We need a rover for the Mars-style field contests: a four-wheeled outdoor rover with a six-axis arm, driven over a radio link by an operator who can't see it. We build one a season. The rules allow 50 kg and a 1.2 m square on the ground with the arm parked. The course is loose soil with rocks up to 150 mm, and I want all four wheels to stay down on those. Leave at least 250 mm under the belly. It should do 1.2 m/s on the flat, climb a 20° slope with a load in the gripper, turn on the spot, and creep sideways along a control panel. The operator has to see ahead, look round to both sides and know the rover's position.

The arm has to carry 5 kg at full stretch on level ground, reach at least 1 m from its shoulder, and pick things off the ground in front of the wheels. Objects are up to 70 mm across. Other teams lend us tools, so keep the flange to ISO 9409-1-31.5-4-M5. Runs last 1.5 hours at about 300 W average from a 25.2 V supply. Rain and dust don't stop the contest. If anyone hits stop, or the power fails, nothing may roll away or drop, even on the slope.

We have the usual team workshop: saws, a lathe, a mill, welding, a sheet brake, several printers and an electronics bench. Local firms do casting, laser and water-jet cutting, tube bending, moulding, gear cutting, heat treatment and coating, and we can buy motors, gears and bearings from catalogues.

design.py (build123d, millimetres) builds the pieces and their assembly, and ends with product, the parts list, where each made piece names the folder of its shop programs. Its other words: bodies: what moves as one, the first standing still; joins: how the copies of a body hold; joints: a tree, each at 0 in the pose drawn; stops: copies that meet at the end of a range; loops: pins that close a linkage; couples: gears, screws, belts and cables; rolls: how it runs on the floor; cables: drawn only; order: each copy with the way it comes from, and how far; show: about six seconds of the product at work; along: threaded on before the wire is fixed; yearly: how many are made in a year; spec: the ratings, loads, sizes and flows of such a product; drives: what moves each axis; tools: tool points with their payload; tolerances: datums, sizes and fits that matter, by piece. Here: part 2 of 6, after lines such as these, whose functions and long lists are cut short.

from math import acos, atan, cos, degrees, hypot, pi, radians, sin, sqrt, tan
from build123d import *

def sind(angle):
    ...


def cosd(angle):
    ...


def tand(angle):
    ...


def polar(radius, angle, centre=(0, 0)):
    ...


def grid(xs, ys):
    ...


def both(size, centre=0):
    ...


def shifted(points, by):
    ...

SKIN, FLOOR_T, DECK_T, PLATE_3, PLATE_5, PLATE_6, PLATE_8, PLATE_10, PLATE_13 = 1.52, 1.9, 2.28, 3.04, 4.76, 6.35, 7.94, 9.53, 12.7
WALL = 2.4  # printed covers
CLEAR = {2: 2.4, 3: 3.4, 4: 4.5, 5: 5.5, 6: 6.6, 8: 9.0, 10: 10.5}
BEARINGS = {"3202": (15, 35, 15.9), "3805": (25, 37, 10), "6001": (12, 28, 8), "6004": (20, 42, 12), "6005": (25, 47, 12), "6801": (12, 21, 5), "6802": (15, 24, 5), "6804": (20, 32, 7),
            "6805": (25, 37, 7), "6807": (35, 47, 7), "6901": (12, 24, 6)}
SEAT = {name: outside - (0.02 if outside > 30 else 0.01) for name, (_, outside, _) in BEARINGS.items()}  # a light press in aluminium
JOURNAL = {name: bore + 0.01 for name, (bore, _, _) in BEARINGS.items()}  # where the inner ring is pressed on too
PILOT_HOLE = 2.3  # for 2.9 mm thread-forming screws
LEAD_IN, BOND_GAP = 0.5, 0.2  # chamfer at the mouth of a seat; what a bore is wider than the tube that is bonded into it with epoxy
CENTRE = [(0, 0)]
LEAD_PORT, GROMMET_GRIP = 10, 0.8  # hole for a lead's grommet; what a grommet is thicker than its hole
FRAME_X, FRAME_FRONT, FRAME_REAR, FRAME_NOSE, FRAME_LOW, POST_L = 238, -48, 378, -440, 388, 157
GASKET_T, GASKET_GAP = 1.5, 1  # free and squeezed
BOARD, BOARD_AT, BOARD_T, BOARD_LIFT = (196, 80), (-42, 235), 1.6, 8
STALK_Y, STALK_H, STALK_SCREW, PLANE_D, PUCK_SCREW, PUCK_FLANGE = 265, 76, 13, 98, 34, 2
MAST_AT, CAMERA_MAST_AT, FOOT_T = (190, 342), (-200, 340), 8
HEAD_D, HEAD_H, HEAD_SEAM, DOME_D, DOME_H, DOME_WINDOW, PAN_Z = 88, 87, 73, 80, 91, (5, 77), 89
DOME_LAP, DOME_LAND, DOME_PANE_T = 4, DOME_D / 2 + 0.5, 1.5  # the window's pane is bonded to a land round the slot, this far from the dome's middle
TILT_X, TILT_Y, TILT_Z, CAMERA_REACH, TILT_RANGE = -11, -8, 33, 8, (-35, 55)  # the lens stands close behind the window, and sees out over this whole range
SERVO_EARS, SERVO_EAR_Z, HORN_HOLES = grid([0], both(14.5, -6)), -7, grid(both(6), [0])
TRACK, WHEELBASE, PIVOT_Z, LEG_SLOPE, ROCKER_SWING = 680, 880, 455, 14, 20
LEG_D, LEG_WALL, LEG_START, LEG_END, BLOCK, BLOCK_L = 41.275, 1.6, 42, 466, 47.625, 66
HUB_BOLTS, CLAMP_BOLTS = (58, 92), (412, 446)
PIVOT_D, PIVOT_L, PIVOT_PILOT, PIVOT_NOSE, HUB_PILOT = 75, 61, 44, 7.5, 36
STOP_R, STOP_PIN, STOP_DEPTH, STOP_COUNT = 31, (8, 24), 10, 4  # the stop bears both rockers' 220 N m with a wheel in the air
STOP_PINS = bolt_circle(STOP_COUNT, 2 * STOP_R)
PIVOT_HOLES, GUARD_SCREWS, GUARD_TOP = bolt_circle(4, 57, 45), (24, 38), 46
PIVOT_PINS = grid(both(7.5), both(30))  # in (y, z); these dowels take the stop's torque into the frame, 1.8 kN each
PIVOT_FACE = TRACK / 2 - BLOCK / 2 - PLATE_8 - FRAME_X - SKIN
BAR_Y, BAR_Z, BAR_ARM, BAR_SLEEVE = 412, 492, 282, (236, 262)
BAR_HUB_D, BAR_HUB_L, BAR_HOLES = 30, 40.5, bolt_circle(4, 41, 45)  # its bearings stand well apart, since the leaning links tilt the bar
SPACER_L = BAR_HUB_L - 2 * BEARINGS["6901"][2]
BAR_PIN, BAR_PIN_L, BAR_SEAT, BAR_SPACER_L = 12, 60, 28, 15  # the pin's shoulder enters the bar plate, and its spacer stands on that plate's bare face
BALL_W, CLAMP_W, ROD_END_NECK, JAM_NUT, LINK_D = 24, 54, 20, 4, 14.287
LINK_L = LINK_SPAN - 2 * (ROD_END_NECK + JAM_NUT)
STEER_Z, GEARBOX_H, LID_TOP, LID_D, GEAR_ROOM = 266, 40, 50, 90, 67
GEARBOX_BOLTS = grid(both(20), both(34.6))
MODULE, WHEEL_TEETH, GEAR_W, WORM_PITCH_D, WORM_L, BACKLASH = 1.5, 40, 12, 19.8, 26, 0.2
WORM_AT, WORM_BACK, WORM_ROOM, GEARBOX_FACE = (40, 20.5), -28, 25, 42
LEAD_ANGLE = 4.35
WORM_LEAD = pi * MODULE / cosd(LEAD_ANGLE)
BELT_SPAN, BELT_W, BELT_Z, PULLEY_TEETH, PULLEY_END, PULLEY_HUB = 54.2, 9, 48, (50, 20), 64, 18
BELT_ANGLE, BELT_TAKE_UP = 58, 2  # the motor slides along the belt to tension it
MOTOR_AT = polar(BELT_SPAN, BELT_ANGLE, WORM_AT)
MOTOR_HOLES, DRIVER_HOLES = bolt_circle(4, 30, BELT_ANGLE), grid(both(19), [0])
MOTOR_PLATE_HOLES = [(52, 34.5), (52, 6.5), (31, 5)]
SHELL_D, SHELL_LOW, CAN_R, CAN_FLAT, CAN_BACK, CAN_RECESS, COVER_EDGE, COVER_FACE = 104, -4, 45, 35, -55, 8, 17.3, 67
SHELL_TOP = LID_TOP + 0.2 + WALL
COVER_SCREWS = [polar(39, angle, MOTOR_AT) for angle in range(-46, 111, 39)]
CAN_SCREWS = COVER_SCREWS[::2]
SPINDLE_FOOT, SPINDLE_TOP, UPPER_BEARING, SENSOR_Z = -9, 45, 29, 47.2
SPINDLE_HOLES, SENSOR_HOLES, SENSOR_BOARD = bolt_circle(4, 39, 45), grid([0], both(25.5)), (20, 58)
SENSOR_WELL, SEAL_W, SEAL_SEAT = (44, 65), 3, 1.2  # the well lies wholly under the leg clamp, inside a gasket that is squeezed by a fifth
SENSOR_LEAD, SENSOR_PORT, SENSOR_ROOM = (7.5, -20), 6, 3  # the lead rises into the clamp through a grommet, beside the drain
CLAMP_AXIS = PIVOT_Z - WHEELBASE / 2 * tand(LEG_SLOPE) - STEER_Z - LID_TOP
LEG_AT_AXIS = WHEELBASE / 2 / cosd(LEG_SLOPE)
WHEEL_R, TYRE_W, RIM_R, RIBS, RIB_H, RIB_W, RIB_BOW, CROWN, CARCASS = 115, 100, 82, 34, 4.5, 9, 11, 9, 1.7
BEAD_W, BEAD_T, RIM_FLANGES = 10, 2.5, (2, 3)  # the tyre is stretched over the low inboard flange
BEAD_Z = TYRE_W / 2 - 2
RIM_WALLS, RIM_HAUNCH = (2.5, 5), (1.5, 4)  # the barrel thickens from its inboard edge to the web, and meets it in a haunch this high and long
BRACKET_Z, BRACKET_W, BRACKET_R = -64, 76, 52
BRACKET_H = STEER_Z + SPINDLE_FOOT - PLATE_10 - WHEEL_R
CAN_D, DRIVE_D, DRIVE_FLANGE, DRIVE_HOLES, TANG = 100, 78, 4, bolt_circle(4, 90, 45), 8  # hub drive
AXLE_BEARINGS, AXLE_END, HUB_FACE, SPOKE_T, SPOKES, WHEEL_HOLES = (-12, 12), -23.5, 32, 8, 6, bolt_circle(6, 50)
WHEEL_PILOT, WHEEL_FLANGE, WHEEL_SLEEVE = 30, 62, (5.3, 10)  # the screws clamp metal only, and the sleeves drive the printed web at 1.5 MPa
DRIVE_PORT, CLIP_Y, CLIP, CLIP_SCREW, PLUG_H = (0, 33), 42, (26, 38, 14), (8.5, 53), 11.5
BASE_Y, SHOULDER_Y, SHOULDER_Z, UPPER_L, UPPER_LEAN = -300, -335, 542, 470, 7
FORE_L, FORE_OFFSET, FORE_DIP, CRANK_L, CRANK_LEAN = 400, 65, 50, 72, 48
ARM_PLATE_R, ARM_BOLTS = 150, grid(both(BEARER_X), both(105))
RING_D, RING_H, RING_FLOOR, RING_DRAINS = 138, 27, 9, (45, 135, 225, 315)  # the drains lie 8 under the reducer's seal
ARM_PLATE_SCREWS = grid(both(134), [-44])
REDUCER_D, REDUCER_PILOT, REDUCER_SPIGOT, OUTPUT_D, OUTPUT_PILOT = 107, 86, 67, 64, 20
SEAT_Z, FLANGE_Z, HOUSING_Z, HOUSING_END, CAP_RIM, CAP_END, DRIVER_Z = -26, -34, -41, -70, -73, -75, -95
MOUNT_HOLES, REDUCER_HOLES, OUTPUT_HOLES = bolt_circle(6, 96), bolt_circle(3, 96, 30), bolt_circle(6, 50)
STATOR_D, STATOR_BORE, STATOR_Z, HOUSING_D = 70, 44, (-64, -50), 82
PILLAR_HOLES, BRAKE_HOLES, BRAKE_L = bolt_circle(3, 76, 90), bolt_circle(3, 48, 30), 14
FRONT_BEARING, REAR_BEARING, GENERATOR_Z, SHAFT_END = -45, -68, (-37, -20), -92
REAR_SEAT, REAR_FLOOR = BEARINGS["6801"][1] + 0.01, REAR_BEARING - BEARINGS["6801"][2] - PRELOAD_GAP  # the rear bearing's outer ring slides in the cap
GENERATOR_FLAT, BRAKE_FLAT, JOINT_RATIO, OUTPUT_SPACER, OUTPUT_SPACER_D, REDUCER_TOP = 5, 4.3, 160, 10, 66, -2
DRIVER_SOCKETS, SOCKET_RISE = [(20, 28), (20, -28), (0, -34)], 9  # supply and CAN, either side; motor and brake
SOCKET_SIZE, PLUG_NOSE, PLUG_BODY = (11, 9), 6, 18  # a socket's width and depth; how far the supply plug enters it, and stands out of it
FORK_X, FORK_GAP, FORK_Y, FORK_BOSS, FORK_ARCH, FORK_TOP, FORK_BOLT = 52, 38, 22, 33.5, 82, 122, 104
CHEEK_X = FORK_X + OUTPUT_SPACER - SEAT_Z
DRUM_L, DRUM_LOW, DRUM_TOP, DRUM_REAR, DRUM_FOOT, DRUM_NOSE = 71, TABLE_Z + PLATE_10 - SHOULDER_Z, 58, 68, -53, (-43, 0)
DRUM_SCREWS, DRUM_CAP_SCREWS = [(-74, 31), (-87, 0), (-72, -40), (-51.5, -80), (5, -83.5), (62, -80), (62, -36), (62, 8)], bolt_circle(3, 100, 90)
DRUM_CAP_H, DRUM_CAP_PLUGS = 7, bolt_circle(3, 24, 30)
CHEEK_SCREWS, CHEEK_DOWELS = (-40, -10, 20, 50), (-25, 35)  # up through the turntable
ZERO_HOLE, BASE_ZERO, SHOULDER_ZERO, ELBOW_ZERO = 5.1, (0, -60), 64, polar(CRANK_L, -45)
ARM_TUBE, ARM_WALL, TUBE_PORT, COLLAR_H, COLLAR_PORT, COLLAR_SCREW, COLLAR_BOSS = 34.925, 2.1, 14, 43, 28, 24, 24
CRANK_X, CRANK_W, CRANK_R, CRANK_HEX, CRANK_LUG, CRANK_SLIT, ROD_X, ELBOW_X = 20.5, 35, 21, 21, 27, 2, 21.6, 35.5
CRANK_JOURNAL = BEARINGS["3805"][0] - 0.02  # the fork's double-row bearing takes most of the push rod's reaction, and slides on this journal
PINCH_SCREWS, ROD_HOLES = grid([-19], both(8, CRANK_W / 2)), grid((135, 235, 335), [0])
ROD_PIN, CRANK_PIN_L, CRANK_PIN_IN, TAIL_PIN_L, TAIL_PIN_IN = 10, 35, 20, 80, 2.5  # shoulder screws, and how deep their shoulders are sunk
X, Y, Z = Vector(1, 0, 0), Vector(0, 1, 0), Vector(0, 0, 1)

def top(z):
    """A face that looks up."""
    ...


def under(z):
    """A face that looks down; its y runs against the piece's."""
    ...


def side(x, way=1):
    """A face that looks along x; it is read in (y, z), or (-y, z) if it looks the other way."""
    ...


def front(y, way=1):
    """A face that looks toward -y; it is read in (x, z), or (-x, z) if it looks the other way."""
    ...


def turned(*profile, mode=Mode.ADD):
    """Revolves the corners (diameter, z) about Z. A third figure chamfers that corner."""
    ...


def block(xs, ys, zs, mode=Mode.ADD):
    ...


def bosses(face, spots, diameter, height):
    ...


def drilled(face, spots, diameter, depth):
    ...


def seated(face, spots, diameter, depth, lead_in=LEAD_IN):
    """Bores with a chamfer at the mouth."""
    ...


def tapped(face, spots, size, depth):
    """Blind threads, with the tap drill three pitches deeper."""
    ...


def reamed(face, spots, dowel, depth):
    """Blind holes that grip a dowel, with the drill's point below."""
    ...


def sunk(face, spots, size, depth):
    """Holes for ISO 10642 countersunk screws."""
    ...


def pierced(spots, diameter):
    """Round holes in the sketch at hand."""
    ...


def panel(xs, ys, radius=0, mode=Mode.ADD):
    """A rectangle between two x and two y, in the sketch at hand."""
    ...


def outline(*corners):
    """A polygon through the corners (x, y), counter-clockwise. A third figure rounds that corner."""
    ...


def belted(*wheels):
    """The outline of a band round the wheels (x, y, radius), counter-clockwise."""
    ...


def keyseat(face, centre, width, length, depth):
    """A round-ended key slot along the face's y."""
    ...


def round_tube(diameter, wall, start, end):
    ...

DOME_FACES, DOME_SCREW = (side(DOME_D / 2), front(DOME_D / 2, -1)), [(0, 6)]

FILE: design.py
def make_tilt_cradle():
    """Its back lies on the tilt servo's horn; the lens looks along x."""
    with BuildPart() as cradle:
        with BuildSketch():
            panel((-11, CAMERA_REACH + 11), both(11), 2)
        extrude(amount=20)
        block(both(8.2, CAMERA_REACH), both(8.2), (5, 20), Mode.SUBTRACT)
        block((CAMERA_REACH, CAMERA_REACH + 12), both(6.3), (5, 20), Mode.SUBTRACT)
        drilled(top(5), HORN_HOLES, CLEAR[2], 5)
        drilled(top(20), HORN_HOLES, 4.2, 17.4)
    return cradle.part


def dome_band(low, high):
    """Covers the dome's window and the land round it, between these distances from the dome's middle. It bends about x only, so that a flat sheet can follow it."""
    crest = DOME_H - DOME_D / 2
    with BuildPart() as band:
        with BuildSketch(side(-DOME_D / 2)):
            for radius, mode in ((high, Mode.ADD), (low, Mode.SUBTRACT)):
                with Locations((0, crest)):
                    Circle(radius, mode=mode)
                panel((-radius, 0), (-2, crest), mode=mode)
        extrude(amount=DOME_D)
        with BuildSketch(front(-10)):
            with Locations((0, sum(DOME_WINDOW) / 2)):
                SlotOverall(DOME_WINDOW[1] - DOME_WINDOW[0] + 2 * DOME_LAP, 22 + 2 * DOME_LAP, rotation=90)
        extrude(amount=DOME_D, mode=Mode.INTERSECT)
    return band.part


def make_dome_pane():
    return dome_band(DOME_LAND, DOME_LAND + DOME_PANE_T)


def make_head_dome():
    with BuildPart() as dome:
        add(dome_band(DOME_D / 2 - 6, DOME_LAND))  # the land; the hollow below trims its back
        for radius, mode in ((DOME_D / 2, Mode.ADD), (DOME_D / 2 - WALL, Mode.SUBTRACT)):
            with BuildSketch(Plane.XZ):
                with BuildLine():
                    crest = DOME_H - DOME_D / 2
                    Polyline((0, crest + radius), (0, -1), (radius, -1), (radius, crest))
                    RadiusArc((radius, crest), (0, crest + radius), -radius)
                make_face()
            revolve(axis=Axis.Z, mode=mode)
        with BuildSketch(front(-10)):
            with Locations((0, sum(DOME_WINDOW) / 2)):
                SlotOverall(DOME_WINDOW[1] - DOME_WINDOW[0], 22, rotation=90)
        extrude(amount=DOME_D, mode=Mode.SUBTRACT)
        for face in DOME_FACES:
            drilled(face, DOME_SCREW, CLEAR[2], 4)
    return dome.part


def make_antenna_stalk():
    with BuildPart() as stalk:
        with BuildSketch():
            RectangleRounded(20, 2 * STALK_SCREW + 12, 4)
            pierced(grid([0], both(STALK_SCREW)), CLEAR[3])
        extrude(amount=FOOT_T)
        turned((0, FOOT_T), (18, FOOT_T), (13, FOOT_T + 6), (13, STALK_H - 5), (0, STALK_H - 5))
        with BuildSketch(top(STALK_H)):
            SlotCenterToCenter(2 * PUCK_SCREW, 13.4)
            pierced(grid(both(PUCK_SCREW), [0]), PILOT_HOLE)
        extrude(amount=-6)
    return stalk.part


def make_ground_plane():
    with BuildPart() as plane:
        with BuildSketch():
            Circle(PLANE_D / 2)
            pierced(grid(both(PUCK_SCREW), [0]), CLEAR[3])
        extrude(amount=SKIN)
    return plane.part


# ================================================================ rockers and differential
def make_pivot_housing():
    """Carries a 6805 at the wall and a 6005 at the rocker, and arc slots end the rocker's swing."""
    inner, outer = SEAT["6805"], SEAT["6005"]
    with BuildPart() as housing:
        turned((inner, -PIVOT_NOSE, 0.4), (PIVOT_PILOT, -PIVOT_NOSE, 0.5), (PIVOT_PILOT, 0), (PIVOT_D, 0, 0.5), (PIVOT_D, 16), (54, 16), (54, 46), (PIVOT_D, 46),
               (PIVOT_D, PIVOT_L, 0.5), (outer, PIVOT_L, 0.4), (outer, PIVOT_L - 12), (38, PIVOT_L - 12), (38, 4), (33, 4), (33, 7 - PIVOT_NOSE), (inner, 7 - PIVOT_NOSE))
        tapped(under(0), PIVOT_HOLES, 5, 10)
        reamed(under(0), [(z, y) for y, z in PIVOT_PINS], 6, 9.5)
        drilled(side(27), grid([0], GUARD_SCREWS), 4, 10)
        with BuildSketch(top(PIVOT_L)):
            swing = ROCKER_SWING - 0.28
            for k in range(STOP_COUNT):
                SlotArc(CenterArc((0, 0), STOP_R, 360 * k / STOP_COUNT - swing, 2 * swing, mode=Mode.PRIVATE), STOP_PIN[0] + 0.3)
        extrude(amount=-STOP_DEPTH, mode=Mode.SUBTRACT)
    return housing.part


def make_pivot_shaft():
    clip = -PIVOT_NOSE
    with BuildPart() as shaft:
        turned((17, clip - 5, 0.5), (25, clip - 5, 0.6), (25, clip - 1.3), (23.9, clip - 1.3), (23.9, clip), (25, clip),  # DIN 471 groove
               (25, PIVOT_L), (31, PIVOT_L), (31, PIVOT_L + 1), (PIVOT_D, PIVOT_L + 1, 0.4), (PIVOT_D, PIVOT_FACE, 0.4),
               (HUB_PILOT - 0.05, PIVOT_FACE), (HUB_PILOT - 0.05, PIVOT_FACE + 5, 0.5), (17, PIVOT_FACE + 5, 1))
        drilled(top(PIVOT_FACE), PIVOT_HOLES, 5, PIVOT_FACE - PIVOT_L)
        drilled(top(PIVOT_FACE), STOP_PINS, STOP_PIN[0] - 0.02, PIVOT_FACE - PIVOT_L)
    return shaft.part


def make_pivot_guard():
    with BuildPart() as guard:
        with BuildSketch(top(1)):
            add(outline((22, -42), (GUARD_TOP, -42, 6), (GUARD_TOP, 42, 6), (22, 42)))
        extrude(amount=PIVOT_L - 2)
        turned((0, 0), (PIVOT_D + 1, 0), (PIVOT_D + 1, 17), (54, 17), (54, 45), (PIVOT_D + 1, 45), (PIVOT_D + 1, PIVOT_L), (0, PIVOT_L), mode=Mode.SUBTRACT)
        drilled(side(GUARD_TOP), grid([0], GUARD_SCREWS), CLEAR[4], 22)
    return guard.part


def on_leg(along, across, way=1):
    """A point of the rocker plate, given along and across one leg."""
    return (way * (along * cosd(LEG_SLOPE) + across * sind(LEG_SLOPE)), across * cosd(LEG_SLOPE) - along * sind(LEG_SLOPE))


def make_rocker_plate():
    end = LEG_START + BLOCK_L
    with BuildPart() as plate:
        with BuildSketch():
            add(outline((*on_leg(end, -35), 6), (*on_leg(end, 33), 6), (*on_leg(42, 33), 12), (24, 42, 12), (-24, 42, 12), (*on_leg(42, 33, -1), 12),
                        (*on_leg(end, 33, -1), 6), (*on_leg(end, -35, -1), 6), (-28, -42, 20), (28, -42, 20)))
            pierced(CENTRE, HUB_PILOT)
            pierced(PIVOT_HOLES, CLEAR[5])
            pierced(STOP_PINS, STOP_PIN[0] + 0.1)  # backs the stop pins
            pierced([on_leg(bolt, 0, way) for bolt in HUB_BOLTS for way in (1, -1)], CLEAR[6])
        extrude(amount=PLATE_8)
        with BuildSketch(top(PLATE_8)):  # the pockets' corners take the cutter's radius
            for way in (1, -1):
                with Locations(*[on_leg(along, across, way) for along in (58, 89) for across in (-20, 19)]):
                    RectangleRounded(27, 18, 5.5, rotation=-way * LEG_SLOPE)
        extrude(amount=-5, mode=Mode.SUBTRACT)
    return plate.part


def make_leg_block():
    with BuildPart() as socket:
        block(both(BLOCK / 2), both(BLOCK / 2), (0, BLOCK_L))
        seated(top(BLOCK_L), CENTRE, LEG_D + BOND_GAP, BLOCK_L)
        drilled(side(BLOCK / 2), [(0, bolt - LEG_START) for bolt in HUB_BOLTS], CLEAR[6], BLOCK)
    return socket.part


def make_leg():
    with BuildPart() as leg:
        round_tube(LEG_D, LEG_WALL, LEG_START, LEG_END)
        drilled(side(LEG_D / 2), grid([0], HUB_BOLTS + CLAMP_BOLTS), 6.2, LEG_D)
    return leg.part


def make_leg_bush():
    """Shuts the leg's upper end against rain, but for a slot that the two leads fill."""
    seat = LEG_D - 2 * LEG_WALL - 0.3
    with BuildPart() as bush:
        turned((0, -2), (LEG_D, -2), (LEG_D, 0), (seat, 0), (seat, 8, 0.5), (33, 8, 0.8), (33, 0), (0, 0))
        with BuildSketch():
            with Locations((0, 8.5)):
                SlotOverall(17, 8)
        extrude(amount=-2, mode=Mode.SUBTRACT)
    return bush.part


CLAMP_LINE = Plane((0, 0, CLAMP_AXIS), x_dir=-X, z_dir=(0, cosd(LEG_SLOPE), sind(LEG_SLOPE)))  # up the leg; y is up
CLAMP_PORT, CLAMP_OUTLET = (8, -22), 13.5  # above and along the leg
CLAMP_DRAIN_Z, CLAMP_DRAIN_D, CLAMP_DRAIN_L = 8, 5, 12  # from the nose into the lowest corner of the room
CLAMP_REACH, CLAMP_FOOT, CLAMP_RIDGE, CLAMP_ROOM, CLAMP_ROOM_AT, CLAMP_ROOM_END = 60, 15, (8, 5), 35, (0, 2.5), -38
CLAMP_BEVEL, CLAMP_BLEND = 13, 8  # where the bevel meets top and side, and the radius there
CLAMP_PORT_AT = polar(CLAMP_PORT[0], LEG_SLOPE + 90, polar(CLAMP_PORT[1], LEG_SLOPE, (0, CLAMP_AXIS)))


def clamp_section():
    half, (ridge, rise) = CLAMP_W / 2, CLAMP_RIDGE
    flank = [(half, -60), (half, CLAMP_BEVEL, CLAMP_BLEND), (CLAMP_BEVEL, half, CLAMP_BLEND), (ridge, half), (ridge, half + rise)]
    return outline(*flank, *[(-x, *rest) for x, *rest in flank[::-1]])


def make_leg_clamp():
    half = CLAMP_W / 2
    mouth = CLAMP_LINE.offset(CLAMP_REACH)
    with BuildPart() as clamp:
        with BuildSketch(mouth):
            add(clamp_section())
        extrude(amount=-2 * CLAMP_REACH)
        split(bisect_by=Plane.XY)
        for rear, height in ((80, CLAMP_FOOT), (0, 80)):  # the foot and the nose follow the gearbox lid
            with BuildSketch():
                panel(both(40), (-80, rear))
                Circle(LID_D / 2, mode=Mode.SUBTRACT)
            extrude(amount=height, mode=Mode.SUBTRACT)
        seated(mouth, CENTRE, LEG_D + BOND_GAP, CLAMP_REACH + LEG_END - LEG_AT_AXIS)
        drilled(mouth, [CLAMP_ROOM_AT], CLAMP_ROOM, CLAMP_REACH - CLAMP_ROOM_END)
        drilled(CLAMP_LINE.offset(CLAMP_ROOM_END), [(0, CLAMP_OUTLET)], LEAD_PORT, CLAMP_REACH)
        drilled(front(-LID_D / 2), [(0, CLAMP_DRAIN_Z)], CLAMP_DRAIN_D, CLAMP_DRAIN_L)
        drilled(side(half), [polar(LEG_AT_AXIS - bolt, LEG_SLOPE, (0, CLAMP_AXIS)) for bolt in CLAMP_BOLTS], 6.3, CLAMP_W)
        drilled(side(half), [CLAMP_PORT_AT], LEAD_PORT, CLAMP_W)
        with BuildSketch():  # room over the angle board
            RectangleRounded(SENSOR_BOARD[0] + 4, SENSOR_BOARD[1] + 4, 5.5)
        extrude(amount=SENSOR_ROOM, mode=Mode.SUBTRACT)
        drilled(top(20), [SENSOR_LEAD], SENSOR_PORT, 20)
        tapped(under(0), GEARBOX_BOLTS, 5, 12)
    return clamp.part


def make_differential_bar():
    with BuildPart() as bar:
        with BuildSketch():
            add(belted((-BAR_SLEEVE[0], 0, 13), (0, 0, 27), (BAR_SLEEVE[0], 0, 13), (0, 0, 27)))
            panel(both(BAR_SLEEVE[0]), both(30), mode=Mode.INTERSECT)
            SlotCenterToCenter(2 * BAR_ARM, 20)
            pierced(CENTRE, BAR_HUB_D + 0.3)
            pierced(BAR_HOLES, CLEAR[4])
            pierced(grid(both(BAR_ARM), [0]), 6)
            with Locations(*grid((-165, -80, 80, 165), [0])):  # lightening slots
                SlotOverall(72, 16, mode=Mode.SUBTRACT)
        extrude(amount=PLATE_10)
    return bar.part


def make_bar_sleeve():
    length = BAR_SLEEVE[1] - BAR_SLEEVE[0]
    with BuildPart() as sleeve:
        turned((0, 0), (38, 0, 1), (38, length, 4), (0, length))
        block(both(10.15), both(PLATE_10 / 2 + 0.15), (0, length), Mode.SUBTRACT)
    return sleeve.part


BAR_HUB_Y = FRAME_REAR + BAR_SPACER_L


def make_bar_hub():
    face, seat = BAR_Y - BAR_HUB_Y, SEAT["6901"]
    with BuildPart() as hub:
        turned((seat, 0, 0.3), (BAR_HUB_D, 0, 0.5), (BAR_HUB_D, face - 7), (50, face - 7, 0.5), (50, face, 0.5), (BAR_HUB_D, face), (BAR_HUB_D, BAR_HUB_L, 0.5),
               (seat, BAR_HUB_L, 0.3), (seat, BAR_HUB_L - 6), (20, BAR_HUB_L - 6), (20, 6), (seat, 6))
        drilled(top(face), BAR_HOLES, 4, 7)
    return hub.part


def make_bearing_spacer():
    with BuildPart() as spacer:
        turned((BAR_PIN + 0.1, 0, 0.2), (15.5, 0, 0.2), (15.5, SPACER_L, 0.2), (BAR_PIN + 0.1, SPACER_L, 0.2))
    return spacer.part


def make_bar_spacer():
    """Its wide foot passes through the rear panel, and spreads the pin's preload and moment over the bar plate."""
    bore, length = BAR_PIN + 0.1, BAR_SPACER_L
    with BuildPart() as spacer:
        turned((bore, 0, 0.2), (BAR_SEAT, 0, 0.3), (BAR_SEAT, 6), (15.5, length - 1.5), (15.5, length), (bore, length))
    return spacer.part


def make_differential_link():
    with BuildPart() as link:
        turned((0, 0), (LINK_D, 0, 0.8), (LINK_D, LINK_L, 0.8), (0, LINK_L))
        tapped(top(LINK_L), CENTRE, 8, 18)
        tapped(under(0), CENTRE, 8, 18)
    return link.part


# ================================================================ steering unit
WORM_FRONT, WORM_STEP = GEARBOX_FACE - BEARINGS["6001"][2], WORM_BACK + BEARINGS["6901"][2] + LEAD_IN
GEAR_Z = WORM_AT[1] - GEAR_W / 2
GEAR_R = MODULE * WHEEL_TEETH / cosd(LEAD_ANGLE) / 2


def make_steering_block():
    face, seat = GEARBOX_FACE, SEAT["6005"]
    with BuildPart() as gearbox:
        with BuildSketch():
            add(outline((-38, 15, 20), (-38, -15, 20), (-25, -face, 7), (57, -face, 1), (57, 32, 4), (26, face, 7), (-25, face, 7)))
        extrude(amount=GEARBOX_H)
        seated(under(0), CENTRE, seat, 12)
        drilled(under(0), CENTRE, 40, GEARBOX_H)
        drilled(top(GEARBOX_H), CENTRE, GEAR_ROOM, GEARBOX_H - 14)
        seated(front(-face), [WORM_AT], SEAT["6001"], face - WORM_FRONT)
        drilled(front(-face), [WORM_AT], WORM_ROOM, face - WORM_STEP)  # the rear bearing passes freely to its seat
        seated(front(-WORM_STEP), [WORM_AT], SEAT["6901"], WORM_STEP - WORM_BACK, 0.4)
        drilled(front(-face), [WORM_AT], 18, 2 * face)  # to push the sealed rear bearing out
        tapped(front(-face), MOTOR_PLATE_HOLES, 3, 7)
        drilled(under(0), GEARBOX_BOLTS, CLEAR[5], GEARBOX_H)
        drilled(under(0), GEARBOX_BOLTS, 9.5, 6)
    return gearbox.part


def sensor_well(grown, mode=Mode.ADD):
    width, length = (size + 2 * grown for size in SENSOR_WELL)
    SlotOverall(length, width, rotation=90, mode=mode)


def make_sensor_gasket():
    with BuildPart() as gasket:
        with BuildSketch():
            sensor_well(SEAL_W)
            sensor_well(0, Mode.SUBTRACT)
        extrude(amount=GASKET_T)
    return gasket.part


def make_steering_lid():
    with BuildPart() as lid:
        turned((36, UPPER_BEARING - 2), (50, UPPER_BEARING - 2, 0.5), (50, 36), (GEAR_ROOM - 0.05, 36, 0.6), (GEAR_ROOM - 0.05, GEARBOX_H), (LID_D, GEARBOX_H, 0.4),
               (LID_D, LID_TOP, 0.4), (43, LID_TOP), (43, SENSOR_Z), (SEAT["6004"], SENSOR_Z - LEAD_IN), (SEAT["6004"], UPPER_BEARING), (36, UPPER_BEARING))
        for grown, depth in ((SEAL_W + 0.5, SEAL_SEAT), (0, LID_TOP - SENSOR_Z)):
            with BuildSketch(top(LID_TOP)):
                sensor_well(grown)
            extrude(amount=-depth, mode=Mode.SUBTRACT)
        drilled(top(LID_TOP), GEARBOX_BOLTS, CLEAR[5], LID_TOP - GEARBOX_H)
        tapped(top(SENSOR_Z), SENSOR_HOLES, 3, 6)
    return lid.part


SPINDLE_D, SPINDLE_KEY = 25, (8, 7, 14)  # DIN 6885 A for shafts of 22 to 30; width, height, length
KEYSEAT, KEYWAY, GEAR_HUB_D, GEAR_HUB = 4, 3.3, 35, 1  # DIN 6885 depths in shaft and hub; the wheel's hub, and how far it stands out on each side


def make_steering_spindle():
    clip = UPPER_BEARING + 12
    with BuildPart() as spindle:
        turned((0, SPINDLE_FOOT - 5), (15.95, SPINDLE_FOOT - 5, 0.6), (15.95, SPINDLE_FOOT), (50, SPINDLE_FOOT, 0.5), (50, -1, 0.5), (31, -1), (31, 0), (SPINDLE_D, 0),
               (SPINDLE_D, UPPER_BEARING - 0.3, 0.5), (20, UPPER_BEARING - 0.3), (20, clip), (19, clip), (19, clip + 1.3), (20, clip + 1.3), (20, SPINDLE_TOP, 0.5), (0, SPINDLE_TOP))
        drilled(top(SPINDLE_TOP), CENTRE, 6.1, 3)  # magnet
        drilled(top(-1), SPINDLE_HOLES, 5, -1 - SPINDLE_FOOT)
        keyseat(side(SPINDLE_D / 2), (0, WORM_AT[1]), SPINDLE_KEY[0] - 0.03, SPINDLE_KEY[2], KEYSEAT)  # P9
    return spindle.part


def make_spindle_spacer():
    with BuildPart() as spacer:
        length = GEAR_Z - GEAR_HUB - BEARINGS["6005"][2]
        turned((SPINDLE_D + 0.1, 0), (31, 0), (31, length), (SPINDLE_D + 0.1, length))
    return spacer.part


def make_worm_wheel():
    """Throated, right hand: each tooth space is what a hob like the worm sweeps out as it rolls by, so that worm and wheel touch along a line."""
    centres, hob, tip = WORM_AT[0], WORM_PITCH_D / 2 + 1.25 * MODULE, GEAR_R + MODULE

    def flank(radius, z, way):
        angles = []
        for angle in range(-30, 31):
            x, y = polar(radius, angle)
            reach = hypot(centres - x, z)
            half = WORM_LEAD / 4 + BACKLASH / 2 - (reach - WORM_PITCH_D / 2) * tand(20)
            if reach <= hob:
                angles.append(angle + degrees((way * half + WORM_LEAD * atan(z / (centres - x)) / 2 / pi - y) / GEAR_R))
        return polar(radius, max(angles) if way > 0 else min(angles))

    with BuildPart(mode=Mode.PRIVATE) as space:
        for z in (-GEAR_W / 2 - 0.1, 0, GEAR_W / 2 + 0.1):
            root, mouth = centres - sqrt(hob ** 2 - z ** 2) + 0.05, tip + MODULE / 2 + 0.15
            with BuildSketch(top(z)):
                with BuildLine():
                    flanks = [ThreePointArc(*[flank(r, z, way) for r in (root, (root + mouth) / 2, mouth)]) for way in (-1, 1)]
                    for end in (0, 1):
                        Line(flanks[0] @ end, flanks[1] @ end)
                make_face()
        loft()
    with BuildPart() as wheel:
        with Locations((0, 0, GEAR_W / 2)):
            Cylinder(tip + MODULE / 2, GEAR_W)
            Torus(centres, centres - tip, mode=Mode.SUBTRACT)
            with PolarLocations(0, WHEEL_TEETH, 180 / WHEEL_TEETH):
                add(space.part, mode=Mode.SUBTRACT)
        bosses(top(-GEAR_HUB), CENTRE, GEAR_HUB_D, GEAR_W + 2 * GEAR_HUB)
        seated(under(-GEAR_HUB), CENTRE, SPINDLE_D, GEAR_W + 2 * GEAR_HUB)  # H7
        block((0, SPINDLE_D / 2 + KEYWAY), both(SPINDLE_KEY[0] / 2), (-GEAR_HUB, GEAR_W + GEAR_HUB), Mode.SUBTRACT)
    return wheel.part


WORM_TIP, WORM_ROOT, WORM_FLAT = WORM_PITCH_D + 2 * MODULE, WORM_PITCH_D - 2.5 * MODULE, 3.5
WORM_GAP = WORM_LEAD / 2 - 2.5 * MODULE * tand(20)  # width of the groove at its root


def make_worm_blank(journal=BEARINGS["6001"][0]):
    neck, shoulder, half = 15.5, WORM_BACK + 6, WORM_L / 2
    flare = (WORM_TIP - neck) / 2
    with BuildPart() as worm:
        turned((0, WORM_BACK), (journal, WORM_BACK, 0.5), (journal, shoulder), (neck, shoulder), (neck, -half - 1), (WORM_TIP, flare - half - 1), (WORM_TIP, half + 1 - flare),
               (neck, half + 1), (neck, WORM_FRONT), (journal, WORM_FRONT), (journal, BELT_Z - 1.5, 0.5), (7.98, BELT_Z - 1.5), (7.98, PULLEY_END, 0.4), (0, PULLEY_END))
    return worm.part


def make_worm():
    """One start, right hand."""
    with BuildPart() as worm:
        add(make_worm_blank())
        block((WORM_FLAT, 5), both(5), (PULLEY_END - 8, PULLEY_END), Mode.SUBTRACT)
        depth = (WORM_TIP - WORM_ROOT) / 2 + 0.3
        with BuildSketch(Plane.XZ, mode=Mode.PRIVATE) as groove:
            with Locations((WORM_ROOT / 2, 0)):
                Polygon((0, -WORM_GAP / 2), (depth, -WORM_GAP / 2 - depth * tand(20)), (depth, WORM_GAP / 2 + depth * tand(20)), (0, WORM_GAP / 2), align=None)
        turn = Solid.sweep(groove.sketch.face(), Edge.make_helix(WORM_LEAD, WORM_LEAD, WORM_ROOT / 2), is_frenet=True)
        for k in range(-4, 4):
            add(Pos(0, 0, k * WORM_LEAD) * turn, mode=Mode.SUBTRACT)
    return worm.part


def can_outline(inset=0):
    """The teardrop round worm and motor, seen along the worm."""
    with BuildSketch() as shape:
        add(belted((COVER_EDGE, SHELL_LOW + 6, 6 - inset), (57, SHELL_LOW + 6, 6 - inset), (*MOTOR_AT, CAN_R - inset)))
        panel((COVER_EDGE + inset, 45), (20, SHELL_TOP - inset))
        panel((-20, COVER_EDGE + inset), (-20, 130), mode=Mode.SUBTRACT)
        panel((-20, CAN_FLAT + inset), (SHELL_TOP - inset, 130), mode=Mode.SUBTRACT)
    return shape.sketch


def make_steering_housing():
    face, bore = GEARBOX_FACE, SHELL_D - 2 * WALL
    with BuildPart() as housing:
        turned((0, SHELL_LOW), (SHELL_D, SHELL_LOW), (SHELL_D, SHELL_TOP, 1.5), (0, SHELL_TOP))
        block((COVER_EDGE - 0.3, 60), (-60, -face), (SHELL_LOW, SHELL_TOP), Mode.SUBTRACT)
        with BuildSketch(front(-face)):
            add(can_outline())
        extrude(amount=CAN_BACK - face)
        with BuildSketch(front(-face)):
            add(can_outline(WALL))
            pierced(COVER_SCREWS, 9)
        extrude(amount=CAN_BACK - face, mode=Mode.SUBTRACT)
        drilled(front(-CAN_BACK, -1), [(-x, z) for x, z in COVER_SCREWS], 8.9, CAN_RECESS)
        with BuildSketch(front(-CAN_BACK)):
            add(can_outline(WALL))
        extrude(amount=CAN_RECESS, mode=Mode.SUBTRACT)
        with BuildSketch(front(-CAN_BACK)):  # the rim that the recess leaves
            add(can_outline())
            add(can_outline(WALL), mode=Mode.SUBTRACT)
        extrude(amount=CAN_RECESS)
        with BuildSketch(top(SHELL_LOW)):
            Circle(bore / 2)
            panel((0, 57.6), (-face, face + 0.6))
            panel((COVER_EDGE - WALL, 60), (-60, -face - 0.2), mode=Mode.SUBTRACT)
            Circle(LID_D / 2 + 0.4)
        extrude(amount=SHELL_TOP - WALL - SHELL_LOW, mode=Mode.SUBTRACT)
        with BuildSketch(top(SHELL_TOP)):  # window for the leg clamp's foot
            Circle(LID_D / 2 + 0.4)
            Rectangle(CLAMP_W + 0.8, SHELL_D, mode=Mode.INTERSECT)
        extrude(amount=-WALL - 1, mode=Mode.SUBTRACT)
        drilled(side(CAN_FLAT + WALL), grid(both(CLAMP_PORT_AT[0]), [LID_TOP + CLAMP_PORT_AT[1]]), 10, WALL)
        drilled(front(-face), COVER_SCREWS, PILOT_HOLE, 12)
        drilled(front(-CAN_BACK - CAN_RECESS, -1), [(-x, z) for x, z in CAN_SCREWS], PILOT_HOLE, 12)
    return housing.part


def make_motor_plate():
    with BuildPart() as plate:
        with BuildSketch():
            add(can_outline())
            pierced([WORM_AT], 22)
            for spots, width in ((CENTRE, 16.3), (MOTOR_HOLES, CLEAR[3])):
                with Locations(*shifted(spots, MOTOR_AT)):
                    SlotCenterToCenter(BELT_TAKE_UP, width, rotation=BELT_ANGLE, mode=Mode.SUBTRACT)
            pierced(COVER_SCREWS, CLEAR[3])
        extrude(amount=PLATE_3)
        sunk(top(PLATE_3), MOTOR_PLATE_HOLES, 3, PLATE_3)
    return plate.part


def make_belt_cover():
    rim = GEARBOX_FACE + PLATE_3
    with BuildPart() as cover:
        with BuildSketch(top(rim)):
            add(can_outline())
        extrude(amount=COVER_FACE - rim)
        chamfer(cover.faces().sort_by(Axis.Z)[-1].edges(), 1)
        with BuildSketch(top(COVER_FACE)):  # the panel inside the screwed rim
            add(belted((*WORM_AT, 14), (*MOTOR_AT, 31)))
        extrude(amount=-0.8, mode=Mode.SUBTRACT)
        with BuildSketch(top(SHELL_D / 2 + 0.4)):
            add(outline((2, SHELL_LOW, 2), (56, SHELL_LOW, 2), (56, 38, 4), (43, SHELL_TOP, 4), (2, SHELL_TOP, 2)))
        extrude(amount=COVER_FACE + 6 - SHELL_D / 2 - 0.4)
        with BuildSketch(top(rim)):
            add(can_outline(WALL))
            pierced(COVER_SCREWS, 9)
        extrude(amount=COVER_FACE - WALL - rim, mode=Mode.SUBTRACT)
        drilled(top(COVER_FACE), COVER_SCREWS, CLEAR[3], COVER_FACE - rim)
    return cover.part


def make_end_plate():
    with BuildPart() as plate:
        with BuildSketch():
            add(can_outline(WALL + 0.4))
            panel((0, 42), (-20, SHELL_TOP), mode=Mode.SUBTRACT)
            pierced(CAN_SCREWS, CLEAR[3])
            pierced([MOTOR_AT], 10)
        extrude(amount=SKIN)
    return plate.part


def make_angle_board():
    with BuildPart() as board:
        with BuildSketch():
            RectangleRounded(*SENSOR_BOARD, 2)
            pierced(SENSOR_HOLES, 3.2)
        extrude(amount=BOARD_T)
    return board.part


# ================================================================ wheel
def make_bracket_top():
    with BuildPart() as plate:
        with BuildSketch():
            add(outline((BRACKET_Z - PLATE_10, -BRACKET_W / 2), (36, -BRACKET_W / 2, 28), (36, BRACKET_W / 2, 28), (BRACKET_Z - PLATE_10, BRACKET_W / 2)))
            pierced(CENTRE, 16)
            pierced(SPINDLE_HOLES, CLEAR[5])
        extrude(amount=PLATE_10)
    return plate.part


def make_bracket_side():
    with BuildPart() as plate:
        with BuildSketch():
            Circle(BRACKET_R)
            panel(both(BRACKET_W / 2), (0, BRACKET_H))
            pierced(DRIVE_HOLES, CLEAR[4])
            pierced([DRIVE_PORT], 16)
            pierced([CLIP_SCREW], 4)
        extrude(amount=PLATE_10)
    return plate.part


def make_cable_clip():
    """Covers the hub drive's elbow plug and holds its lead in a channel; it hangs under z = 0."""
    with BuildPart() as clip:
        with BuildSketch():
            panel(both(CLIP[0] / 2), both(CLIP[1] / 2, CLIP_Y), 3)
            pierced([CLIP_SCREW], CLEAR[4])
        extrude(amount=-CLIP[2])
        drilled(top(0), [DRIVE_PORT], 13.8, PLUG_H + 0.5)
        drilled(front(CLIP_Y + CLIP[1] / 2, -1), [(0, -PLUG_H / 2)], 6.2, CLIP_Y + CLIP[1] / 2 - DRIVE_PORT[1])
        block(both(3.1), (DRIVE_PORT[1], CLIP_Y + CLIP[1] / 2), (0, -PLUG_H / 2), Mode.SUBTRACT)
    return clip.part


def make_motor_can():
    mouth, (inner, outer), seat = BRACKET_Z + DRIVE_FLANGE, AXLE_BEARINGS, SEAT["6804"]
    with BuildPart() as can:
        turned((DRIVE_D + 0.1, mouth, 0.5), (CAN_D, mouth, 0.5), (CAN_D, mouth + 8, 0.5), (82.5, mouth + 8), (82.5, inner + 2, 1), (40, inner + 2), (40, outer + 12, 0.8),
               (seat, outer + 12, 0.5), (seat, outer), (28, outer), (28, inner + 7), (seat, inner + 7), (seat, inner - 2, 0.5), (DRIVE_D + 0.1, inner - 2))
        drilled(top(mouth + 8), DRIVE_HOLES, 4, 8)
    return can.part


def make_axle():
    inner, outer = AXLE_BEARINGS
    with BuildPart() as axle:
        turned((0, AXLE_END), (20, AXLE_END, 0.6), (20, inner - 1.3), (19, inner - 1.3), (19, inner), (20, inner), (20, outer + 7), (22, outer + 7, 0.3), (22, HUB_FACE - 7),
               (WHEEL_FLANGE, HUB_FACE - 7, 0.5), (WHEEL_FLANGE, HUB_FACE, 0.5), (WHEEL_PILOT, HUB_FACE), (WHEEL_PILOT, HUB_FACE + 12, 1.5), (0, HUB_FACE + 12))
        drilled(top(HUB_FACE), WHEEL_HOLES, 5, 7)
        block(both(TANG / 2 + 0.05), both(12), (AXLE_END, AXLE_END + 7), Mode.SUBTRACT)
    return axle.part


def make_rim():
    half, seat, (rise, length) = TYRE_W / 2, 2 * RIM_R, RIM_HAUNCH
    bore, root = (seat - 2 * wall for wall in RIM_WALLS)
    inboard, outboard = (seat + 2 * height for height in RIM_FLANGES)
    with BuildPart() as rim:
        turned((bore, -half), (inboard, -half, 1), (inboard, -BEAD_Z), (seat, -BEAD_Z), (seat, BEAD_Z), (outboard, BEAD_Z), (outboard, half, 0.5), (bore, half),
               (bore, HUB_FACE), (root - 2 * rise, HUB_FACE), (root, HUB_FACE - length))
        with BuildSketch(top(HUB_FACE)):
            Circle(RIM_R - 1)
            with PolarLocations(0, SPOKES, 30):
                add(belted((43, 0, 9), (64, -16, 9), (64, 16, 9)), mode=Mode.SUBTRACT)
            pierced(CENTRE, WHEEL_PILOT + 0.3)
            pierced(WHEEL_HOLES, WHEEL_SLEEVE[1] + BOND_GAP)
        extrude(amount=SPOKE_T)
    return rim.part


def make_wheel_plate():
    """Lies on the sleeves, and keeps the rim's web against the axle's flange."""
    with BuildPart() as plate:
        with BuildSketch():
            Circle(WHEEL_FLANGE / 2)
            pierced(CENTRE, WHEEL_PILOT + 0.3)
            pierced(WHEEL_HOLES, CLEAR[5])
        extrude(amount=PLATE_3)
    return plate.part


def tyre_section(crest, half, foot, corner):
    with BuildSketch(Plane.XZ) as section:
        with BuildLine():
            ThreePointArc((crest - CROWN, -half), (crest, 0), (crest - CROWN, half))
            Polyline((crest - CROWN, half), (foot, half - 1), (foot, 1 - half), (crest - CROWN, -half))
        make_face()
        fillet(section.vertices().group_by(Axis.X)[1], corner)
    return section.sketch


def make_tyre_insert():
    """Closed-cell foam that fills the carcass."""
    with BuildPart() as insert:
        revolve(tyre_section(WHEEL_R - RIB_H - CARCASS, TYRE_W / 2 - 1 - CARCASS, RIM_R, 4), Axis.Z)
        for way in (1, -1):  # room for the tyre's beads
            drilled(top(way * (BEAD_Z - BEAD_W / 2) + BEAD_W / 2), CENTRE, 2 * (RIM_R + BEAD_T), BEAD_W)
    return insert.part

def make_tyre():
    with BuildPart(mode=Mode.PRIVATE) as rib:
        for x, width in ((WHEEL_R - 22, RIB_W + 8), (WHEEL_R + 1, RIB_W - 2)):
            with BuildSketch(side(x)):
                with BuildLine():
                    flanks = [ThreePointArc((y + RIB_BOW, -TYRE_W / 2), (y, 0), (y + RIB_BOW, TYRE_W / 2)) for y in both(width / 2)]
                    for end in (0, 1):
                        Line(flanks[0] @ end, flanks[1] @ end)
                make_face()
        loft(ruled=True)
        revolve(tyre_section(WHEEL_R, TYRE_W / 2 - 1.5, WHEEL_R - 20, 3), Axis.Z, mode=Mode.INTERSECT)
    with BuildPart() as tyre:
        revolve(tyre_section(WHEEL_R - RIB_H, TYRE_W / 2 - 1, RIM_R, 5.7), Axis.Z)
        with PolarLocations(0, RIBS, -90):
            add(rib.part)
        add(make_tyre_insert(), mode=Mode.SUBTRACT)
    return tyre.part


# ================================================================ joint module of base, shoulder and elbow
def make_joint_housing():
    bearing, low, high = FRONT_BEARING, *STATOR_Z
    with BuildPart() as housing:
        turned((REDUCER_SPIGOT + 0.03, FLANGE_Z, 0.4), (REDUCER_D, FLANGE_Z, 0.5), (REDUCER_D, HOUSING_Z, 0.5), (HOUSING_D, HOUSING_Z), (HOUSING_D, HOUSING_END, 0.4),
               (STATOR_D + 0.04, HOUSING_END, 0.5), (STATOR_D + 0.04, high), (STATOR_D - 3, high), (STATOR_D - 3, bearing), (SEAT["6802"], bearing, 0.3), (SEAT["6802"], bearing + 5),
               (21, bearing + 5), (21, FLANGE_Z - 4.5), (REDUCER_SPIGOT + 0.03, FLANGE_Z - 4.5))
        drilled(top(FLANGE_Z), MOUNT_HOLES, CLEAR[5], FLANGE_Z - HOUSING_Z)
        drilled(top(FLANGE_Z), REDUCER_HOLES, CLEAR[4], FLANGE_Z - HOUSING_Z)
        tapped(under(HOUSING_END), [(x, -y) for x, y in PILLAR_HOLES], 3, 7)
    return housing.part


PHASE_PORT = (0, -31)


def make_joint_cap():
    with BuildPart() as cap:
        turned((REAR_SEAT, REAR_BEARING, 0.3), (STATOR_D, REAR_BEARING, 0.5), (STATOR_D, HOUSING_END), (HOUSING_D, HOUSING_END, 0.3), (HOUSING_D, CAP_RIM, 0.3),
               (54, CAP_RIM), (54, CAP_END), (18, CAP_END), (18, REAR_FLOOR), (REAR_SEAT, REAR_FLOOR))
        drilled(top(HOUSING_END), PILLAR_HOLES, CLEAR[3], HOUSING_END - CAP_RIM)
        drilled(top(REAR_BEARING), BRAKE_HOLES, 3, REAR_BEARING - CAP_END)
        drilled(top(REAR_BEARING), [PHASE_PORT], 5, REAR_BEARING - CAP_RIM)
    return cap.part


def make_rotor_shaft():
    low, high = STATOR_Z
    tip = GENERATOR_Z[1] - 3
    with BuildPart() as shaft:
        turned((0, tip), (11.98, tip, 0.5), (11.98, GENERATOR_Z[0]), (15, GENERATOR_Z[0], 0.4), (15, FRONT_BEARING), (17.5, FRONT_BEARING), (17.5, high + 2), (25, high + 2),
               (25, high), (21.96, high), (21.96, low, 0.4), (14.5, low), (14.5, REAR_BEARING), (JOURNAL["6801"], REAR_BEARING), (JOURNAL["6801"], CAP_END, 0.4), (9.98, CAP_END),
               (9.98, SHAFT_END, 0.3), (0, SHAFT_END))
        block((GENERATOR_FLAT, 7), both(7), (tip, GENERATOR_Z[0]), Mode.SUBTRACT)
        block((BRAKE_FLAT, 6), both(6), (SHAFT_END, CAP_END - 2), Mode.SUBTRACT)
        tapped(top(tip), CENTRE, 4, 9)
        drilled(under(SHAFT_END), CENTRE, 6.1, 3)  # magnet
    return shaft.part


def make_output_spacer():
    with BuildPart() as spacer:
        turned((0, -4), (OUTPUT_PILOT - 0.04, -4, 0.5), (OUTPUT_PILOT - 0.04, 0), (OUTPUT_SPACER_D, 0, 0.5), (OUTPUT_SPACER_D, OUTPUT_SPACER, 0.5), (23.94, OUTPUT_SPACER),
               (23.94, OUTPUT_SPACER + 4, 0.5), (0, OUTPUT_SPACER + 4))
        drilled(top(OUTPUT_SPACER), OUTPUT_HOLES, CLEAR[6], OUTPUT_SPACER)
    return spacer.part


BASE_COVER_Z = DRIVER_Z - 9


def make_base_cover():
    with BuildPart() as cover:
        turned((0, BASE_COVER_Z), (89, BASE_COVER_Z, 1.5), (89, HOUSING_Z - 7), (85, HOUSING_Z - 7), (85, BASE_COVER_Z + 2), (0, BASE_COVER_Z + 2))
        bosses(top(BASE_COVER_Z + 2), PILLAR_HOLES, 7.5, DRIVER_Z - BOARD_T - BASE_COVER_Z - 2)
        drilled(top(DRIVER_Z), PILLAR_HOLES, CLEAR[3], DRIVER_Z - BASE_COVER_Z)
        x, y = DRIVER_SOCKETS[0]  # the supply plug goes in through this window once the cover is on, and stands out far enough to be gripped
        block(both(SOCKET_SIZE[0] / 2 + 0.5, x), (y, 45), (DRIVER_Z - 0.5, DRIVER_Z + SOCKET_RISE + 0.5), Mode.SUBTRACT)
        drilled(top(BASE_COVER_Z + 2), CENTRE, 3, 2)  # drain
    return cover.part


# ================================================================ turret
def make_arm_plate():
    with BuildPart() as plate:
        with BuildSketch():
            Circle(ARM_PLATE_R)
            panel(both(ARM_PLATE_R + 1), both(122), mode=Mode.INTERSECT)
            pierced(CENTRE, REDUCER_PILOT + 0.3)
            pierced(MOUNT_HOLES, CLEAR[5])
            pierced(ARM_BOLTS + ARM_PLATE_SCREWS, CLEAR[6])
        extrude(amount=PLATE_5)
    return plate.part


def make_base_ring():
    with BuildPart() as ring:
        turned((REDUCER_PILOT + 0.05, 0, 0.6), (RING_D, 0, 0.5), (RING_D, RING_H, 0.5), (RING_D - 5, RING_H), (RING_D - 5, RING_FLOOR), (REDUCER_PILOT + 0.05, RING_FLOOR))
        drilled(top(RING_FLOOR), MOUNT_HOLES, 5, RING_FLOOR)
        drilled(top(RING_FLOOR), [BASE_ZERO], ZERO_HOLE, RING_FLOOR)
        for angle in RING_DRAINS:
            drilled(Plane(Rot(0, 0, angle) * side(RING_D / 2).location), [(0, RING_FLOOR + 2.4)], 5.5, 5)
    return ring.part


TABLE_SCREWS, TABLE_DOWELS = (shifted(grid(both(CHEEK_X - PLATE_10 / 2), ys), (0, SHOULDER_Y - BASE_Y)) for ys in (CHEEK_SCREWS, CHEEK_DOWELS))


def make_turntable():
    shoulder, edge = SHOULDER_Y - BASE_Y, CHEEK_X + DRUM_L + PLATE_3
    with BuildPart() as table:
        with BuildSketch():
            panel(both(edge), (shoulder + DRUM_FOOT - 3, shoulder + DRUM_REAR + 4), 3)
            Circle(RING_D / 2 + 3)  # it roofs the base ring
            for way in (1, -1):  # windows under the drums
                panel((way * (CHEEK_X + 10), way * (edge - 10)), (shoulder + DRUM_FOOT + 9, shoulder + DRUM_REAR - 8), 8, Mode.SUBTRACT)
            pierced(CENTRE, 24)
            pierced(TABLE_SCREWS, CLEAR[5])
            pierced(TABLE_DOWELS, 4.98)
            pierced([BASE_ZERO], ZERO_HOLE)
            pierced(OUTPUT_HOLES, CLEAR[6])
        extrude(amount=PLATE_10)
    return table.part


def drum_outline(inset=0):
    """The drum seen along the shoulder axis, in (y, z)."""
    return belted((DRUM_FOOT + 2, DRUM_LOW + 4, 4 - inset), (DRUM_REAR - 4, DRUM_LOW + 4, 4 - inset), (DRUM_REAR - 56, DRUM_TOP - 56, 56 - inset),
                  (*DRUM_NOSE, 50 - inset))


CHEEK_PORT = (38, -62)


def make_cheek():
    with BuildPart() as cheek:
        with BuildSketch():
            add(drum_outline())
            pierced(CENTRE, REDUCER_PILOT + 0.05)
            pierced(MOUNT_HOLES, 5)
            pierced(DRUM_SCREWS, 4)
            pierced([CHEEK_PORT], 14)
            pierced([(-SHOULDER_ZERO, 0), ELBOW_ZERO], ZERO_HOLE)
        extrude(amount=PLATE_10)
        tapped(front(DRUM_LOW), grid(CHEEK_SCREWS, [PLATE_10 / 2]), 5, 15)
        reamed(front(DRUM_LOW), grid(CHEEK_DOWELS, [PLATE_10 / 2]), 5, 11)
    return cheek.part


def make_drum_shell():
    with BuildPart() as shell:
        with BuildSketch():
            add(drum_outline())
            add(drum_outline(WALL), mode=Mode.SUBTRACT)
            with Locations(*DRUM_SCREWS):
                Circle(5)
            pierced(DRUM_SCREWS, CLEAR[4])
        extrude(amount=DRUM_L)
    return shell.part


def make_drum_plate():
    with BuildPart() as plate:
        with BuildSketch():
            add(drum_outline())
            pierced(CENTRE, 88)
            pierced(DRUM_SCREWS, CLEAR[4])
            pierced(DRUM_CAP_SCREWS, 3)
        extrude(amount=PLATE_3)
    return plate.part


def make_drum_cap():
    with BuildPart() as cap:
        turned((88, 0), (110, 0), (110, 4, 0.8), (76, 4), (72, DRUM_CAP_H), (0, DRUM_CAP_H), (0, 2), (88, 2))
        drilled(top(4), DRUM_CAP_SCREWS, CLEAR[3], 4)
        drilled(top(DRUM_CAP_H), DRUM_CAP_PLUGS, 2, DRUM_CAP_H)
    return cap.part


# ================================================================ upper arm and elbow linkage
FORK_HOLES = [(y, x) for x, y in OUTPUT_HOLES]
TUBE_FOOT = FORK_ARCH + 6


def fork_front():
    low = -FORK_BOSS - 1
    return outline((FORK_GAP, low), (FORK_X, low), (FORK_X, 78, 12), (30, 102, 12), (30, FORK_TOP, 2), (-30, FORK_TOP, 2), (-30, 102, 12),
                   (-FORK_X, 78, 12), (-FORK_X, low), (-FORK_GAP, low), (-FORK_GAP, FORK_ARCH, 30), (FORK_GAP, FORK_ARCH, 30))


def fork_flank():
    with BuildSketch() as flank:
        Circle(FORK_BOSS)
        panel(both(FORK_Y), (0, FORK_TOP))
        fillet(flank.vertices().filter_by_position(Axis.Y, 10, 40), 20)
    return flank.sketch


def make_shoulder_fork():
    with BuildPart() as fork:
        with BuildSketch(front(FORK_BOSS + 1)):
            add(fork_front())
        extrude(amount=2 * FORK_BOSS + 2)
        with BuildSketch(side(-FORK_X)):
            add(fork_flank())
        extrude(amount=2 * FORK_X, mode=Mode.INTERSECT)
        seated(side(FORK_X), CENTRE, SEAT["3805"], BEARINGS["3805"][2])
        drilled(side(FORK_X), CENTRE, 33, FORK_X)
        seated(side(-FORK_X, -1), CENTRE, 24, FORK_X)  # the output spacer's pilot
        drilled(side(0), [(0, SHOULDER_ZERO)], ZERO_HOLE, FORK_X)
        drilled(side(FORK_X), FORK_HOLES, CLEAR[6], 2 * FORK_X)  # in the near leg these let the key through
        seated(top(FORK_TOP), CENTRE, ARM_TUBE + BOND_GAP, FORK_TOP - TUBE_FOOT)
        drilled(top(FORK_TOP), CENTRE, 20, FORK_TOP - FORK_ARCH + 2)
        drilled(front(-FORK_Y), [(0, FORK_BOLT)], CLEAR[5], 2 * FORK_Y)
    return fork.part


SHAFT_FACE = FORK_X + OUTPUT_SPACER  # the crank shaft is measured inward from the elbow reducer's output face
HEX_START, CRANK_SHAFT_END = SHAFT_FACE - CRANK_X - 1, SHAFT_FACE + FORK_GAP - 2


def make_crank_shaft_blank():
    """The reducer's own bearing carries it. The fork's one bearing floats along it, so that the two reducers don't strain each other."""
    flange, hub_end = OUTPUT_SPACER - 1.5, HEX_START + CRANK_W + 3
    with BuildPart() as shaft:
        turned((0, -4), (OUTPUT_PILOT - 0.04, -4, 0.5), (OUTPUT_PILOT - 0.04, 0), (66, 0, 0.5), (66, flange, 0.5), (CRANK_JOURNAL, flange, 0.6), (CRANK_JOURNAL, HEX_START - 1),
               (24, HEX_START), (24, hub_end - 2), (20, hub_end), (20, CRANK_SHAFT_END, 1), (0, CRANK_SHAFT_END))
    return shaft.part


def make_crank_shaft():
    with BuildPart() as shaft:
        add(make_crank_shaft_blank())
        sunk(top(OUTPUT_SPACER - 1.5), OUTPUT_HOLES, 6, OUTPUT_SPACER - 1.5)
        with BuildSketch(top(HEX_START)):
            Circle(CRANK_R)
            RegularPolygon(CRANK_HEX / 2 - 0.02, 6, major_radius=False, mode=Mode.SUBTRACT)
        extrude(amount=CRANK_SHAFT_END - HEX_START, mode=Mode.SUBTRACT)
    return shaft.part


def crank_outline():
    heel, hub = (6 - CRANK_LUG, CRANK_R - 6, 6), (0, 0, CRANK_R)
    return belted((heel[0], -heel[1], heel[2]), hub, (CRANK_L, 0, 12), hub, heel)


def make_elbow_crank():
    """Its arm points along x; z is measured from the face next to the push rod. Two screws pinch the slit hub on the shaft's hexagon."""
    with BuildPart() as crank:
        extrude(crank_outline(), CRANK_W)
        seated(under(0), CENTRE, CRANK_HEX + 0.5, CRANK_W, 2)
        hexagon(top(0), CRANK_HEX, CRANK_W, Mode.SUBTRACT)
        block((-CRANK_LUG, 0), both(CRANK_SLIT / 2), (0, CRANK_W), Mode.SUBTRACT)
        drilled(front(-CRANK_R), PINCH_SCREWS, CLEAR[6], CRANK_R)
        drilled(front(0), PINCH_SCREWS, 6, CRANK_R)
        seated(under(0), [(CRANK_L, 0)], ROD_PIN, CRANK_PIN_IN)
        drilled(under(0), [(CRANK_L, 0)], 8, CRANK_W)
    return crank.part


def make_push_rod():
    with BuildPart() as rod:
        with BuildSketch() as blank:
            panel((0, UPPER_L), both(8))
            with Locations((0, 0), (UPPER_L, 0)):
                Circle(12)
            fillet(blank.vertices().filter_by_position(Axis.X, 5, UPPER_L - 5).filter_by(lambda v: abs(v.Y) > 1), 20)
            pierced([(0, 0), (UPPER_L, 0)], 12)
            pierced(ROD_HOLES, 3)
        extrude(amount=PLATE_13)
    return rod.part


ROD_SPACER = (12.7, 1.2)


def make_rod_spacer():
    """Keeps the push rod beside the left elbow plate."""
    with BuildPart() as spacer:
        round_tube(*ROD_SPACER, 0, ELBOW_X + CRANK_X - 0.5)
    return spacer.part
